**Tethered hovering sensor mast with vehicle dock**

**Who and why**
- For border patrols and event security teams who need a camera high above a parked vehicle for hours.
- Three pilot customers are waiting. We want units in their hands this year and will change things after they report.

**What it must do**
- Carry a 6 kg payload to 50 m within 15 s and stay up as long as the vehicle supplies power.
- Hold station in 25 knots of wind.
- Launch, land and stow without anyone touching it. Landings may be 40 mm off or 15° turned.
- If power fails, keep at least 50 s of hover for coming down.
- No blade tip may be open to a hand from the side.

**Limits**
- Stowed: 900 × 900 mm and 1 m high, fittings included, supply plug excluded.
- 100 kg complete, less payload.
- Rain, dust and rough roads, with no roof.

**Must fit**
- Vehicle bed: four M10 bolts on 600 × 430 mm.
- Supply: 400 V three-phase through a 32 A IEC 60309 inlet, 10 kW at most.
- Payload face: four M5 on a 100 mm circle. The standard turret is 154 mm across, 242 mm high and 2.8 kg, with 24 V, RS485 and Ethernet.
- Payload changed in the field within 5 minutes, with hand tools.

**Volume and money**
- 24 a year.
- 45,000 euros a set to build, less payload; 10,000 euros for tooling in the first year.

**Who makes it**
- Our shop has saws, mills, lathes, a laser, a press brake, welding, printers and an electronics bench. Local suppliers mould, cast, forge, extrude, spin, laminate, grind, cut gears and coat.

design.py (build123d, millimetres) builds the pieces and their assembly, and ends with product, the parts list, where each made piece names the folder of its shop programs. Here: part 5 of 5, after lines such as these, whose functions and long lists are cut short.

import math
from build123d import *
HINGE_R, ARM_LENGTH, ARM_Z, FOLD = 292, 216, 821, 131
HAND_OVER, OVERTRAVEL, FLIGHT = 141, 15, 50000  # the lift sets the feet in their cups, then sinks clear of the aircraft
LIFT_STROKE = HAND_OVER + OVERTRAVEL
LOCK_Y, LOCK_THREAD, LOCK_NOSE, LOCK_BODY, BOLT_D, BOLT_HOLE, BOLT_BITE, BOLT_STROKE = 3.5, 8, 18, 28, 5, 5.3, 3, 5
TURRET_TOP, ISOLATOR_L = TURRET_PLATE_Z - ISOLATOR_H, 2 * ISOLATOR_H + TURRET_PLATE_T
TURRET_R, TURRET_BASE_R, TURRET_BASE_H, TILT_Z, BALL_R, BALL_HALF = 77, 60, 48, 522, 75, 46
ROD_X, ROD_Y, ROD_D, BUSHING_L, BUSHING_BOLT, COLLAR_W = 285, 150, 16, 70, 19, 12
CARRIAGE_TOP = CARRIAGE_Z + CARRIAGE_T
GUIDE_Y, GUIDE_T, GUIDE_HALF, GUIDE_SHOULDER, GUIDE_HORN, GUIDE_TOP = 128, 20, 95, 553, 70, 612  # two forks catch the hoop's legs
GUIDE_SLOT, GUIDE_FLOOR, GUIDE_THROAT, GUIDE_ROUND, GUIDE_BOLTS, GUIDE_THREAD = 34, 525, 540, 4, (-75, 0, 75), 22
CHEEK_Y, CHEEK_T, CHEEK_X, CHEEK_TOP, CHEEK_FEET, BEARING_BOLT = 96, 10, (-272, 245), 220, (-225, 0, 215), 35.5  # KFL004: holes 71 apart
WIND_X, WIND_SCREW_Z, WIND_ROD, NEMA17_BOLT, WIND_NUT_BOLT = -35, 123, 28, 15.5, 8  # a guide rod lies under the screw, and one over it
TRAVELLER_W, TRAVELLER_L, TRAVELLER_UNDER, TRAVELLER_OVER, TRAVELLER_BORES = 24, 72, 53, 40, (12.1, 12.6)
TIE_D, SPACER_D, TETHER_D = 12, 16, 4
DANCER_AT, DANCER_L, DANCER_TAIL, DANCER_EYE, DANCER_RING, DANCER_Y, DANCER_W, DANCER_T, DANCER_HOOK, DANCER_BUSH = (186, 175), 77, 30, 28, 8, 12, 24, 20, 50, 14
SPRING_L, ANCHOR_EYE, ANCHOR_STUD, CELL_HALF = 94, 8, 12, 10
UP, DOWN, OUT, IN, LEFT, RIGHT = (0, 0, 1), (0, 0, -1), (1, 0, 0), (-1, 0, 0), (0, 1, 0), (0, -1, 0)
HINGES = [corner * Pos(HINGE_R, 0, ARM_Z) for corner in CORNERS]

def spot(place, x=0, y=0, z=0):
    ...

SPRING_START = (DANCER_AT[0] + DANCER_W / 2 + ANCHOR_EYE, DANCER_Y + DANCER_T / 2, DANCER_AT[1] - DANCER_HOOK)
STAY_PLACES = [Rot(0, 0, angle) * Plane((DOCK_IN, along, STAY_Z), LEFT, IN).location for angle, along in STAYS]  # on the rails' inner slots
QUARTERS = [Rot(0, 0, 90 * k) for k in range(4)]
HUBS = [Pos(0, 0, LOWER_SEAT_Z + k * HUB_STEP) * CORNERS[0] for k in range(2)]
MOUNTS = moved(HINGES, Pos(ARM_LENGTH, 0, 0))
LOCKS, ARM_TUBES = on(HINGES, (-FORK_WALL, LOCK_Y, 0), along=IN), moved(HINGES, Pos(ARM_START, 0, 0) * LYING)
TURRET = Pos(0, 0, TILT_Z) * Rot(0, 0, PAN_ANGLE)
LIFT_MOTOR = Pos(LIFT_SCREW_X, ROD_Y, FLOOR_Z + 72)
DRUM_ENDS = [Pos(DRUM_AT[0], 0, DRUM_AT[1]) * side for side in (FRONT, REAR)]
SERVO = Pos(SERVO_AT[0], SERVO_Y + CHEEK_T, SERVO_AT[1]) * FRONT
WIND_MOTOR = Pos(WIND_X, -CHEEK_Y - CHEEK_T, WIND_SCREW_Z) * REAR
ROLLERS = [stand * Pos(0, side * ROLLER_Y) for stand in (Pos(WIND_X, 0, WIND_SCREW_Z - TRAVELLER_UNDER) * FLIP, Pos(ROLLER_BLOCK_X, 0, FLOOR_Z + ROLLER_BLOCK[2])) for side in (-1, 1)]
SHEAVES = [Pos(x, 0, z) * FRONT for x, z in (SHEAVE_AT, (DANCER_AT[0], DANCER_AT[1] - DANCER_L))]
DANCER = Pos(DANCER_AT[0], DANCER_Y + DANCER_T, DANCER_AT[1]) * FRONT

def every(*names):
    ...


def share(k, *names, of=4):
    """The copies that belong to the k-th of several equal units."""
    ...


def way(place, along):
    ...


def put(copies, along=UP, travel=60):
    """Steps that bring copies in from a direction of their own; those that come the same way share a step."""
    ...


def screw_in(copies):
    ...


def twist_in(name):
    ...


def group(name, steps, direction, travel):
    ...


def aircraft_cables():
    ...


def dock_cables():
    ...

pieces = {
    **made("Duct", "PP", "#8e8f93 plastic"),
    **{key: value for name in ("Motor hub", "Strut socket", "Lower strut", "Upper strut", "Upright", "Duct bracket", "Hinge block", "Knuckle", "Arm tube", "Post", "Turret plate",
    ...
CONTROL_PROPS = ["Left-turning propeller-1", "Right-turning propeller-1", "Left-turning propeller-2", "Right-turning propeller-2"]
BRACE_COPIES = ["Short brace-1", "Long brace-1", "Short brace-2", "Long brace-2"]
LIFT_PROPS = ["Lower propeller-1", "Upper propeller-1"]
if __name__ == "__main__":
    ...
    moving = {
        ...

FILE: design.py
        "aircraft": every("Duct", "Rivet nut", "Motor hub", "Strut socket", "Duct bracket", "Hinge block", "Lower strut", "Upper strut", "Upright", "Lift stator", "Lift bearing", "Hinge bush", "Hinge seal", "Fold gearmotor", "Foot",
                          "Arm lock", "Strut tie", "Motor lead tie", "Lead conduit", "Hoop tie", "Payload plate", "Post", "Short brace", "Long brace", "Beam", "Hoop", "Tether swivel", "Swivel nut", "Turret plate", "Isolator", "Turret base", "Converter", "Battery", "Battery strap", "Fibre modem",
                          "Avionics converter", "Lift controller", "Rotor controller", "Antenna", "Stand-off", "Bus board", "Board damper", "Flight board", "Avionics cover", "Duct screw", "Socket screw", "Strut screw",
                          "Upright screw", "Lift motor screw", "Foot screw", "Post screw", "Plate screw", "Strap nut", "Stand-off screw", "Board screw", "Cover screw", "Controller screw", "Ear screw", "Brace screw",
                          "Brace nut", "Beam screw", "Beam nut", "Hoop screw", "Hoop nut", "Isolator screw", "Hub bush", "Plate bush", "Beam sleeve", "Duct shim", "Clinch nut", "Seat switch", "Switch nut",
                          "Turret spacer", "Turret screw", "Isolator sleeve", "Isolator washer", "Damper end"),
        **{f"{name} rotor": [LIFT_PROPS[k], *share(k, "Lift bell", "Lift adapter", "Lift washer", "Adapter screw", "Lift propeller nut", of=2)] for k, name in enumerate(("lower", "upper"))},
        **{f"arm {k + 1}": share(k, "Knuckle", "Hinge pin", "Fold output", "Arm tube", "Motor mount", "Control motor", "Control bearing", "Finned sleeve", "Spoke", "Spoke shoe", "Guard", "Pin set screw", "Pinch screw",
                                 "Key screw", "Control motor screw", "Grommet", "Arm grommet", "Arm bush") for k in range(4)},
        **{f"bolt {k + 1}": share(k, "Lock bolt") for k in range(4)},
        **{f"rotor {k + 1}": [CONTROL_PROPS[k], *share(k, "Control rotor", "Control adapter", "Control washer", "Adapter set screw", "Dome nut")] for k in range(4)},
        "yoke": every("Turret yoke"), "ball": every("Turret ball", "Thermal window", "Day window", "Laser window"),
        "drum": every("Drum core", "Drum bush", "Tether coil", "Drum flange", "Drum tie", "Drum pin", "Stub shaft", "Bearing insert", "Slip ring rotor", "Drum pulley", "Drum screw", "Stub screw") + every("Hub set screw")[:4],
        "servo": every("Servo rotor", "Servo pulley") + every("Hub set screw")[4:], "traveller": every("Traveller", "Wind lead nut", "Wind nut screw") + every("Roller stud")[:2], "wind screw": every("Wind lead screw"),
        "dancer": every("Dancer arm", "Dancer bush", "Keeper pin", "Dancer axle", "Axle washer", "Axle screw") + ["Sheave inner ring-2", "Spring anchor-1"],
        **{f"sheave {k + 1}": share(k, "Sheave", "Sheave outer ring", of=2) for k in range(2)}, **{f"roller {k + 1}": share(k, "Roller") for k in range(4)},
    }

    def joint(name, kind, on_body, moves, at, axis, span=None, **more):
        return {"name": name, "type": kind, "on": on_body, "moves": moves, "at": list(at), "axis": list(axis), **({"range": span} if span else {}), **more}

    def pairs(first, second, how):
        return [[a, b, how] for a, b in zip(first, second)]

    def spider(k):
        """A hub with its sockets, struts, motor and propeller."""
        mine = lambda name: share(k, name, of=2)
        return [{"put": mine("Motor hub")}, *put(mine("Hub bush"), UP, 10), *put(mine("Strut socket"), OUT, 20), *screw_in(mine("Socket screw")), *put(every(("Lower strut", "Upper strut")[k]), UP, 30), *screw_in(share(k, "Strut screw", of=3)),
                {"put": mine("Lift stator") + mine("Lift bearing") + mine("Lift bell"), "from": UP, "travel": 30}, *screw_in(mine("Lift motor screw")), *put(mine("Lift adapter")), *screw_in(mine("Adapter screw"))]

    def lift_propeller(k):
        return [*put([LIFT_PROPS[k]]), *put(share(k, "Lift washer", of=2)), *screw_in(share(k, "Lift propeller nut", of=2))]

    def hinge(k):
        mine, out = lambda name: share(k, name), way(HINGES[k], OUT)
        bushes = [{"put": [bush], "path": [[0, 0, rise], [30 * a for a in out]]} for bush, rise in zip(mine("Hinge bush") + mine("Hinge seal"), (7.5, -7.1, 1.5, -1.5))]
        return group(f"hinge {k + 1}", [{"put": mine("Hinge block")}, *bushes, *put(mine("Knuckle"), OUT), *put(mine("Hinge pin"), DOWN, 40), *screw_in(mine("Pin set screw")), *put(mine("Grommet"), UP, 5), {"put": mine("Arm lock") + mine("Lock bolt"), "from": way(HINGES[k], IN), "travel": 28},
                                        {"put": mine("Fold gearmotor") + mine("Fold output"), "from": DOWN, "travel": 20}, *put(mine("Foot"), DOWN, 20), *screw_in(mine("Foot screw"))], out, 45)

    def arm(k):
        mine = lambda name: share(k, name)
        steps = [{"put": mine("Motor mount")}, {"put": mine("Control motor") + mine("Control bearing") + mine("Control rotor"), "from": DOWN, "travel": 30}, *screw_in(mine("Control motor screw")),
                 *put(mine("Finned sleeve"), DOWN), *put(mine("Control adapter"), UP, 20), *screw_in(mine("Adapter set screw")), *put(mine("Arm tube"), DOWN, 30), *put(mine("Arm bush"), DOWN, 10), *put(mine("Arm grommet"), OUT, 8), *screw_in(mine("Key screw")[1:]), *screw_in(mine("Pinch screw")[1:]),
                 *put(mine("Spoke"), UP, 35), *put(mine("Spoke shoe"), OUT, 15), *put(mine("Guard")), *put([CONTROL_PROPS[k]]), *put(mine("Control washer")), *put(mine("Dome nut"), UP, 14)]
        return group(f"arm {k + 1}", steps, way(HINGES[k], OUT), 40) + screw_in(mine("Key screw")[:1]) + screw_in(mine("Pinch screw")[:1])

    plate = [{"put": every("Payload plate")}, *put("Clinch nut", UP, 10), *put("Plate bush", UP, 10), *put("Seat switch", UP, 20), *put("Switch nut", UP, 12),
             *put("Post"), *put("Converter"), *put("Fibre modem"), *put("Avionics converter"), *put("Lift controller"), *put("Antenna"), *put("Battery"), *put("Battery strap"),
             *screw_in("Plate screw"), *screw_in("Strap nut"), *put("Stand-off"), {"put": every("Board damper", "Damper end"), "from": UP, "travel": 60}, *screw_in("Stand-off screw"), *put("Flight board"),
             *group("beam", [{"put": every("Beam")}, *put("Beam sleeve", DOWN, 25)], DOWN, 40),
             *screw_in("Beam screw"), *screw_in("Beam nut"), *put("Bus board", UP, 80), *screw_in("Board screw"), *put("Avionics cover"), *screw_in("Cover screw"),
             *group("hoop", [{"put": every("Hoop")}, *put("Tether swivel", DOWN, 25), *put("Swivel nut", UP, 20)], DOWN, 40),
             *[{"put": [nut], "from": side, "travel": 35} for nut, side in zip(every("Hoop nut"), (RIGHT, LEFT))], *screw_in("Hoop screw")]
    payload = [{"put": every("Turret plate")}, *put("Turret spacer", UP, 20), *put("Isolator", UP, 10), *put("Isolator sleeve", UP, 20),
               {"put": every("Turret base", "Turret yoke", "Turret ball", "Thermal window", "Day window", "Laser window"), "from": DOWN, "travel": 30}, *put("Isolator washer", UP, 10), *screw_in("Isolator screw")]
    braces = [step for k in range(4) for step in group(f"brace {k + 1}", [{"put": [BRACE_COPIES[k]]}, *put(share(k, "Rotor controller")), *screw_in(share(k, "Controller screw"))], DOWN, 30)]
    aircraft = [*spider(0), *[step for k in range(4) for step in hinge(k)], *screw_in(share(2, "Strut screw", of=3)), *braces, *screw_in("Ear screw"),
                *group("plate", plate, DOWN, 90), *screw_in("Post screw"), *screw_in("Brace screw"), *put("Brace nut", UP, 10), *lift_propeller(0),
                *put("Upright", UP, 30), *screw_in(share(0, "Upright screw", of=2)), *put("Lead conduit", UP, 85),
                *group("upper spider", [*spider(1), *put("Duct bracket", OUT, 25)], UP, 40), *screw_in(share(1, "Upright screw", of=2)),
                {"put": every("Strut tie", "Motor lead tie", "Hoop tie"), "in_place": "tied"},
                *group("duct", [{"put": every("Duct")}, *put("Rivet nut", UP, 15)], UP, 160), {"put": every("Duct shim"), "from": UP, "travel": 20}, *screw_in("Duct screw"), *lift_propeller(1),
                *[step for k in range(4) for step in arm(k)], *group("payload", payload, OUT, 220), *screw_in("Turret screw")]

    def sheave(k):
        return [{"put": share(k, "Sheave", of=2)}, {"put": share(k, "Sheave outer ring", "Sheave inner ring", of=2), "from": RIGHT, "travel": 15}]

    def rollers(k, side):
        return [{"put": share(n, "Roller", "Roller stud"), "from": side, "travel": 15} for n in (2 * k, 2 * k + 1)]

    def drum_end(k):
        return [*put(share(k, "Drum flange", of=2), UP, 20), *screw_in(share(k, "Drum screw", of=2)), *put(share(k, "Stub shaft", of=2), UP, 20), *screw_in(share(k, "Stub screw", of=2))]

    winch = [{"put": ["Winch cheek-2"]}, *put("Tie bar", UP, 20), *screw_in(share(1, "Tie screw", of=2)),
             *put(["Sheave spacer-2"], UP, 200), *group("centre sheave", sheave(0), RIGHT, 110), *put(["Sheave spacer-1"], UP, 100), *put(["Dancer collar-1"], UP, 145),
             *group("dancer", [{"put": every("Dancer arm")}, *put("Dancer bush", UP, 12), *put("Keeper pin", UP, 15), *put(["Spring anchor-1"], UP, 14), *put("Dancer axle", UP, 15), *group("dancer sheave", sheave(1), RIGHT, 20),
                               *put("Axle washer"), *screw_in("Axle screw")], RIGHT, 135),
             *put(["Dancer collar-2"], UP, 110), *screw_in(every("Collar set screw")[4:]),
             *group("traveller", [{"put": every("Traveller")}, *put("Wind lead nut", UP, 20), *screw_in("Wind nut screw"), *rollers(0, DOWN)], RIGHT, 140),
             *group("drum", [{"put": every("Drum core")}, *put("Drum bush", DOWN, 8), *put("Drum tie", UP, 130), *put("Drum pin", UP, 16), *drum_end(0), *drum_end(1), {"put": every("Tether coil"), "in_place": "wound"}], RIGHT, 70),
             *group("front cheek", [{"put": ["Winch cheek-1"]}, {"put": every("Wind stepper", "Wind lead screw"), "from": RIGHT, "travel": 215}, *screw_in("Wind stepper screw")], RIGHT, 215),
             *screw_in(share(0, "Tie screw", of=2)), *[{"put": share(k, "Bearing housing", "Bearing insert", of=2), "from": side, "travel": 60} for k, side in enumerate((RIGHT, LEFT))], *screw_in("Bearing screw"),
             {"put": every("Slip ring rotor", "Slip ring stator"), "from": RIGHT, "travel": 60}, *screw_in("Stay screw"), *put("Drum pulley", UP, 30), *screw_in(every("Hub set screw")[:4])]
    carriage = [{"put": every("Carriage")}, *put("Ball bushing"), *put("Lift lead nut"), *screw_in("Bushing screw"), *put("Fairlead"), *screw_in("Fairlead screw"), *put("Landing guide", LEFT), *screw_in("Guide screw"),
                *put("Mast"), *put("Cradle"), *put(every("Mast key")[:2], DOWN, 25), *put(every("Mast key")[2:], UP, 25), *screw_in("Mast screw"), *put("Cradle pad"), *put(every("Wide washer")[4:], UP, 30), *screw_in("Pad screw")]

    def panel(copy, k):
        """A panel with its earth stud."""
        return [{"put": [copy]}, *screw_in(share(k, "Earth stud")), *put([every("Earth washer")[k]], UP, 15), *put([every("Earth lug")[k]], UP, 15), *screw_in(share(k, "Earth nut"))]

    sides = [step for copy, k in zip(every("Side panel"), (0, 1, 3)) for step in group(f"panel {k + 1}", panel(copy, k), way(QUARTERS[k], RIGHT), 25)]
    rear = [*panel("Rear panel-1", 2), *put("Fan"), *screw_in("Fan screw"), *screw_in("Fan nut"), *put("Mains inlet"), *screw_in("Inlet screw"), *screw_in("Inlet nut"), *put(every("Stop button", "Launch button", "Data socket")), *put("Panel nut", UP, 45)]
    frame_screws, floor_screws = every("Frame screw"), every("Floor screw")
    top_frame = [{"put": ["Rail-5"]}, *[{"put": [rail], "from": UP, "travel": 40} for rail in every("Rail")[5:]], *put(every("Corner connector")[4:]), *screw_in([s for k, s in enumerate(frame_screws[12:]) if k % 3 < 2])]
    dock = [{"put": every("Dock floor")}, *[{"put": [rail], "from": way(quarter, RIGHT), "travel": 20} for rail, quarter in zip(every("Rail"), QUARTERS)],
            *put(every("Corner connector")[:4], DOWN, 40), *put("Roller block"), *screw_in("Block screw"), *rollers(1, UP),
            *[step for rod, screw in zip(every("Guide rod"), floor_screws) for step in put([rod]) + screw_in([screw])], *group("winch", winch, UP, 300), *screw_in(floor_screws[4:10]),
            *group("servo", [{"put": every("Servo plate")}, {"put": every("Winch servo", "Servo rotor"), "from": LEFT, "travel": 45}, *screw_in("Servo screw"), *screw_in("Servo nut"), *put("Servo pulley", UP, 30), *screw_in(every("Hub set screw")[4:])], UP, 300),
            *screw_in(floor_screws[10:]), {"put": every("Belt"), "in_place": "threaded"}, *put("Belt hood", LEFT, 230), *screw_in("Hood screw"),
            {"put": every("Lift stepper", "Lift lead screw"), "from": UP, "travel": 300}, *screw_in("Lift stepper screw"),
            *put(every("Ground supply", "Dock controller", "Contactor", "Load cell"), UP, 300), *screw_in("Cabinet screw"), *screw_in("Cell screw"), *put(["Spring anchor-2"], UP, 14),
            *put(every("Earth washer")[4:]), *put(every("Earth lug")[4:]), *screw_in("Earth screw"), {"put": every("Dancer spring"), "from": UP, "travel": 30},
            *put(every("Rod collar")[::2], UP, 380), *group("carriage", carriage, UP, 220), *put(every("Rod collar")[1::2], UP, 140), *screw_in(every("Collar set screw")[:4]),
            *put("Corner post"), *screw_in(frame_screws[:12]), *group("top frame", top_frame, UP, 160), *screw_in(frame_screws[14::3]), *put("Corner cap", UP, 35), *twist_in("Slot nut"), *put("Lid catch", UP, 10), *screw_in("Catch screw"), *twist_in("Panel block"),
            *group("deck", [{"put": every("Deck")}, {"put": every("Buffer", "Buffer end"), "from": UP, "travel": 30}, *screw_in("Buffer screw")], UP, 180), *screw_in("Deck screw"),
            {"put": every("Deck stay"), "from": UP, "travel": 30},
            *[{"put": [screw], "path": [way(stay, (0, 0, 40)), [0, 0, -45], way(stay, (0, 0, -120))]} for screw, stay in zip(every("Deck stay screw"), STAY_PLACES)],
            *put("Cup"), *put(every("Wide washer")[:4], UP, 30), *screw_in("Cup screw"),
            *sides, *group("rear panel", rear, LEFT, 60), *screw_in("Panel screw")]

    def paid_out(length):
        return {"winch": -length * 0.52, "level wind": length / 170, "centre sheave": length * 1.66, "dancer sheave": -length * 1.66,
                **{f"roller {k + 1}": side * length * 3.8 for k, side in enumerate((1, -1, -1, 1))}}

    def locks(drawn):
        return {"move": {f"lock {k + 1}": BOLT_STROKE * drawn for k in range(4)}, "seconds": 0.1}

    def stowed(fold, lift):
        return {**{f"fold {k + 1}": -fold for k in range(4)}, "launch lift": -lift, "flight": max(0, lift - HAND_OVER), **paid_out(-min(lift, HAND_OVER))}

    WIND_TRAVEL = CHEEK_Y - TRAVELLER_L / 2
    DANCER_SWING = round(2 * math.degrees(math.asin((DANCER_EYE - TIE_D) / 4 / DANCER_TAIL)), 1)
    product = {
        "name": "HoverMast tethered hovering sensor platform with dock",
        "yearly": 24,
        "balances": True,
        "pieces": pieces,
        "bodies": {"dock": ["Dock floor-1"], **moving},
        "joins": [
            *pairs(every("Rivet nut"), ["Duct-1"] * 8, "stake"), *pairs(every("Lower strut", "Upper strut"), every("Strut socket"), "glue"),
            *pairs(every("Lower strut", "Upright"), 2 * every("Hinge block"), "glue"), *pairs(every("Upper strut", "Upright"), 2 * every("Duct bracket"), "glue"), ["Lead conduit-1", "Upright-1", "glue"],
            *pairs(every("Clinch nut"), 2 * every("Payload plate"), "press"), *pairs(every("Isolator"), 8 * every("Turret plate"), "press"), *pairs(every("Turret spacer"), 2 * every("Turret plate"), "glue"),
            *pairs(every("Beam sleeve"), 6 * every("Beam"), "glue"), *pairs(every("Dancer bush", "Keeper pin"), 5 * every("Dancer arm"), "press"),
            *pairs(every("Drum pin"), 4 * every("Drum core"), "press"), *pairs(every("Drum pin"), every("Drum tie"), "press"),
            *pairs(every("Hinge bush"), sorted(every("Hinge block") * 2), "press"), *pairs(every("Hinge seal"), sorted(every("Hinge block") * 2), "glue"),
            *pairs(every("Arm tube"), every("Knuckle"), "clamp"), *pairs(every("Arm tube"), every("Motor mount"), "clamp"), *pairs(every("Finned sleeve"), every("Control motor"), "glue"),
            *pairs(every("Spoke"), sorted(every("Motor mount") * 4), "glue"), *pairs(every("Spoke"), every("Spoke shoe"), "glue"), *pairs(every("Spoke shoe"), sorted(every("Guard") * 4), "glue"),
            *pairs(every("Corner cap"), every("Corner connector"), "press"), *pairs(every("Sheave outer ring"), every("Sheave"), "snap"),
            *pairs(every("Mast key"), ["Carriage-1"] * 2 + every("Cradle"), "press"), *pairs(every("Arm bush", "Arm grommet", "Drum bush"), every("Arm tube", "Arm tube", "Drum core"), "press"),
            *pairs(every("Strut tie", "Motor lead tie", "Hoop tie"), every("Lower strut") + 3 * ["Upper strut-1"] + 2 * every("Hoop"), "tie"),
            *pairs(every("Grommet"), every("Knuckle"), "press"), *pairs(every("Hub bush", "Plate bush"), every("Motor hub", "Payload plate", "Payload plate"), "snap"),
        ],
        "joints": [
            joint("launch lift", "slide", "dock", "cradle", (ROD_X, ROD_Y, CARRIAGE_TOP), UP, [-LIFT_STROKE, 0], after={"flight": OVERTRAVEL}, holds_by=["Lift lead nut-1", "Lift lead screw-1"]),
            joint("lift screw", "hinge", "dock", "lift screw", spot(LIFT_MOTOR), UP),
            joint("flight", "slide", "cradle", "aircraft", (0, GUIDE_Y, GUIDE_FLOOR), UP, [0, FLIGHT], lifts_off=True, comes_out=True, holds_by="load"),
            joint("lower rotor", "hinge", "aircraft", "lower rotor", spot(HUBS[0]), UP), joint("upper rotor", "hinge", "aircraft", "upper rotor", spot(HUBS[1]), UP),
            *[joint(f"fold {k + 1}", "hinge", "aircraft", f"arm {k + 1}", spot(HINGES[k]), UP, [-FOLD, 0], after={f"lock {k + 1}": BOLT_STROKE}) for k in range(4)],
            *[joint(f"lock {k + 1}", "slide", "aircraft", f"bolt {k + 1}", spot(LOCKS[k]), way(LOCKS[k], UP), [0, BOLT_STROKE], holds_by=share(k, "Arm lock", "Lock bolt")) for k in range(4)],
            *[joint(f"rotor {k + 1}", "hinge", f"arm {k + 1}", f"rotor {k + 1}", spot(MOUNTS[k]), UP) for k in range(4)],
            joint("pan", "hinge", "aircraft", "yoke", (0, 0, TURRET_TOP - TURRET_BASE_H), UP), joint("tilt", "hinge", "yoke", "ball", spot(TURRET), way(TURRET, LEFT), [-25, 110]),
            joint("winch", "hinge", "dock", "drum", spot(DRUM_ENDS[0]), LEFT), joint("servo", "hinge", "dock", "servo", spot(SERVO), LEFT),
            joint("level wind", "slide", "dock", "traveller", (WIND_X, 0, WIND_SCREW_Z - WIND_ROD), LEFT, [-WIND_TRAVEL, WIND_TRAVEL]), joint("wind screw", "hinge", "dock", "wind screw", spot(WIND_MOTOR), LEFT),
            joint("dancer", "hinge", "dock", "dancer", spot(DANCER), LEFT, [-DANCER_SWING, DANCER_SWING], holds_by="load"),
            joint("centre sheave", "hinge", "dock", "sheave 1", spot(SHEAVES[0]), LEFT), joint("dancer sheave", "hinge", "dancer", "sheave 2", spot(SHEAVES[1]), LEFT),
            *[joint(f"roller {k + 1}", "hinge", body, f"roller {k + 1}", spot(ROLLERS[k]), UP) for k, body in enumerate(("traveller", "traveller", "dock", "dock"))],
        ],
        "stops": [
            {"joint": "launch lift", "at": 0, "between": ["Ball bushing-1", "Rod collar-2"]}, {"joint": "launch lift", "at": -LIFT_STROKE, "between": ["Carriage-1", "Rod collar-1"]},
            {"joint": "flight", "at": 0, "between": ["Payload plate-1", "Cradle pad-1"]},
            *[{"joint": f"fold {k + 1}", "at": end, "between": share(k, "Knuckle", "Hinge block")} for k in range(4) for end in (0, -FOLD)],
            *[{"joint": "level wind", "at": side * WIND_TRAVEL, "between": ["Traveller-1", cheek]} for side, cheek in zip((-1, 1), every("Winch cheek"))],
            *[{"joint": "dancer", "at": side * DANCER_SWING, "between": ["Dancer arm-1", "Tie bar-4"]} for side in (-1, 1)],
        ],
        "couples": [
            {"follows": "lift screw", "drive": "launch lift", "ratio": -360 / 3, "between": ["Lift lead screw-1", "Lift lead nut-1"], "unit": True},
            {"follows": "wind screw", "drive": "level wind", "ratio": -360 / 4, "between": ["Wind lead screw-1", "Wind lead nut-1"], "unit": True},
            {"follows": "servo", "drive": "winch", "between": ["Servo pulley-1", "Drum pulley-1"], "belt": "Belt-1"},
        ],
        "springs": [{"copy": "Dancer spring-1", "from": ["dancer", list(SPRING_START)], "to": ["dock", [SPRING_START[0] + SPRING_L, *SPRING_START[1:]]]}],
        "drives": [
            *[{"joint": f"{name} rotor", "by": share(k, "Lift stator", "Lift bell", of=2), "rated": 2.5, "peak": 4.2, "speed": 37800} for k, name in enumerate(("lower", "upper"))],
            *[{"joint": f"rotor {k + 1}", "by": share(k, "Control motor", "Control rotor"), "rated": 0.5, "peak": 0.65, "speed": 66000} for k in range(4)],
            *[{"joint": f"fold {k + 1}", "by": share(k, "Fold gearmotor", "Fold output"), "rated": 0.5, "peak": 1, "speed": 45} for k in range(4)],
            {"joint": "pan", "by": ["Turret base-1", "Turret yoke-1"], "rated": 0.6, "peak": 1.2, "speed": 180}, {"joint": "tilt", "by": ["Turret yoke-1", "Turret ball-1"], "rated": 0.4, "peak": 0.8, "speed": 180},
            {"joint": "winch", "by": ["Winch servo-1", "Servo rotor-1"], "rated": 17, "peak": 24, "speed": 3000, "brake": True},  # the drive limits the peak to 235 N in the tether
            {"joint": "launch lift", "by": ["Lift stepper-1", "Lift lead screw-1"], "rated": 600, "peak": 900, "speed": 30},
            {"joint": "level wind", "by": ["Wind stepper-1", "Wind lead screw-1"], "rated": 100, "peak": 180, "speed": 35},
        ],
        "carries": [{"on": every("Cup"), "newtons": 400}],  # the stowed aircraft with its payload, on a rough road
        "tools": [{"on": "Turret plate-1", "at": [0, 0, TILT_Z], "payload_kg": 6}],
        # Rails: 400 V three-phase, 16 A, from the vehicle's generator through inlet and fuses to the dock controller, and through the contactor to the ground supply.
        #   800 V, 11 A, from the ground supply through slip ring and tether to the two converters.
        #   48 V from the converters to the bus board: 90 A in hover with 6 kg (2 x 26 + 4 x 9 + 2), held to 166 A by the flight board. One XT90 and 6 mm2 leads for each converter
        #     and each lift controller, two for the battery. The bus board fuses each control rotor at 30 A, the avionics converter at 5 A and its own 24 V converter at 0.5 A.
        #   24 V, 6 A, from the avionics converter to the flight board, which fuses turret (3 A), modem, locks and seat switch each on its own.
        #   24 V, 0.3 A, from the bus board's converter with the CAN lead. Either 24 V keeps the flight board's 5 V and 3.3 V up, through a diode, so no outside short stops the processor.
        #   24 V, 5 A, in the dock controller for brake, wind stepper, fans, load cell and buttons; 48 V, 3 A, for the lift stepper. Its buffer battery runs link and winch for a landing without mains.
        # Reserve: 98 Wh, 165 A, 65 s of hover at 80%, against 25 s for the descent. Its charger fills it from the bus; its switch is open, and shuts only when the bus sags while the enable input is live.
        #   That input is fed through the seat switch and returned by the flight board's arming output, so the battery is off whenever the aircraft sits on the cradle, and stays off until it is armed again.
        # Earth: from the inlet to a stud on the floor, from there to each panel by a lead, and on to the frame by the panel blocks' teeth.
        # Lift motors: one 100 A controller each, three 4 mm2 leads. Control motors: one 25 A controller each, three 1.5 mm2 leads through hinge and arm.
        #   All six are sensorless and take their orders by CAN, which runs with their supply leads from the bus board.
        # Folds: an H-bridge for each motor, a low-side output for each lock's coil and an input for its switch, on the flight board. The motor backs the arm onto its stop, the coil draws the freed bolt,
        #   the arm swings, and the bolt shoots into the other hole at the other stop; its switch then ends the move. The lift's lead screw holds without a brake.
        # Turret: its own drivers and encoders, 24 V and RS485 by a four-core lead from the flight board. Its video goes by Ethernet to the modem, down the tether's fibre and out at the data socket.
        # Antenna and the modem's serial port: serial ports of the flight board. Seat switch: an input, which also lets the lift go down.
        # Winch servo: motor lead, and brake and encoder lead, to the dock controller; so too both steppers with their encoders, load cell, fans, launch button, data socket and fibre.
        #   The dancer's spring and load cell cover 20 to 180 N in the tether. For the road the winch draws the aircraft into its cups with 150 N, and its brake holds that.
        # The stop button has two contacts. One drops the contactor: the tether goes dead, and with it all six rotors of an aircraft on the dock. The other gives the dock controller's safe stop:
        #   the lift stops at once; if the aircraft is up, it comes down on its reserve while the winch takes in the tether, and on the cradle rotors and winch lose their power and the brake falls in.
        "cables": aircraft_cables() + dock_cables(),
        "order": [*dock, *group("aircraft", aircraft, UP, 400)],
        "show": [
            locks(True), {"move": stowed(FOLD, HAND_OVER), "seconds": 1}, locks(False), {"move": stowed(FOLD, LIFT_STROKE), "seconds": 0.2},
            {"move": stowed(FOLD, HAND_OVER), "seconds": 0.2}, locks(True), {"move": stowed(0, 0), "seconds": 1}, locks(False),
            *[{"move": {"upper rotor": 720 * n, "lower rotor": -720 * n, **{f"rotor {k + 1}": (-1) ** k * 1080 * n for k in range(4)}, "flight": height, **paid_out(height), "dancer": dancer, "pan": pan, "tilt": tilt},
               "seconds": 1.3, "steady": True} for n, height, dancer, pan, tilt in ((1, 500, 10, -60, 20), (2, 500, -10, 120, 70), (3, 0, 0, 0, 0))],
        ],
        # The aircraft weighs 10 kg and its turret 2.8; the 70 kg of the open dock is an estimate.
        # At full power the rotors give about 300 N, 25 N of it at an arm; what the weight leaves of it pulls on the tether.
        # The arm is loaded with 32 N here; the stronger control rotors must each give over 37 N, so it must be checked anew with them.
        "spec": {"grams": 10000 + 2800 + 70000, "volts": 400, "watts": 10000,
                 "loads": [{"on": "Tether swivel-1", "newtons": 160, "way": DOWN}, {"on": "Motor mount-1", "newtons": 32, "way": UP}]},
    }
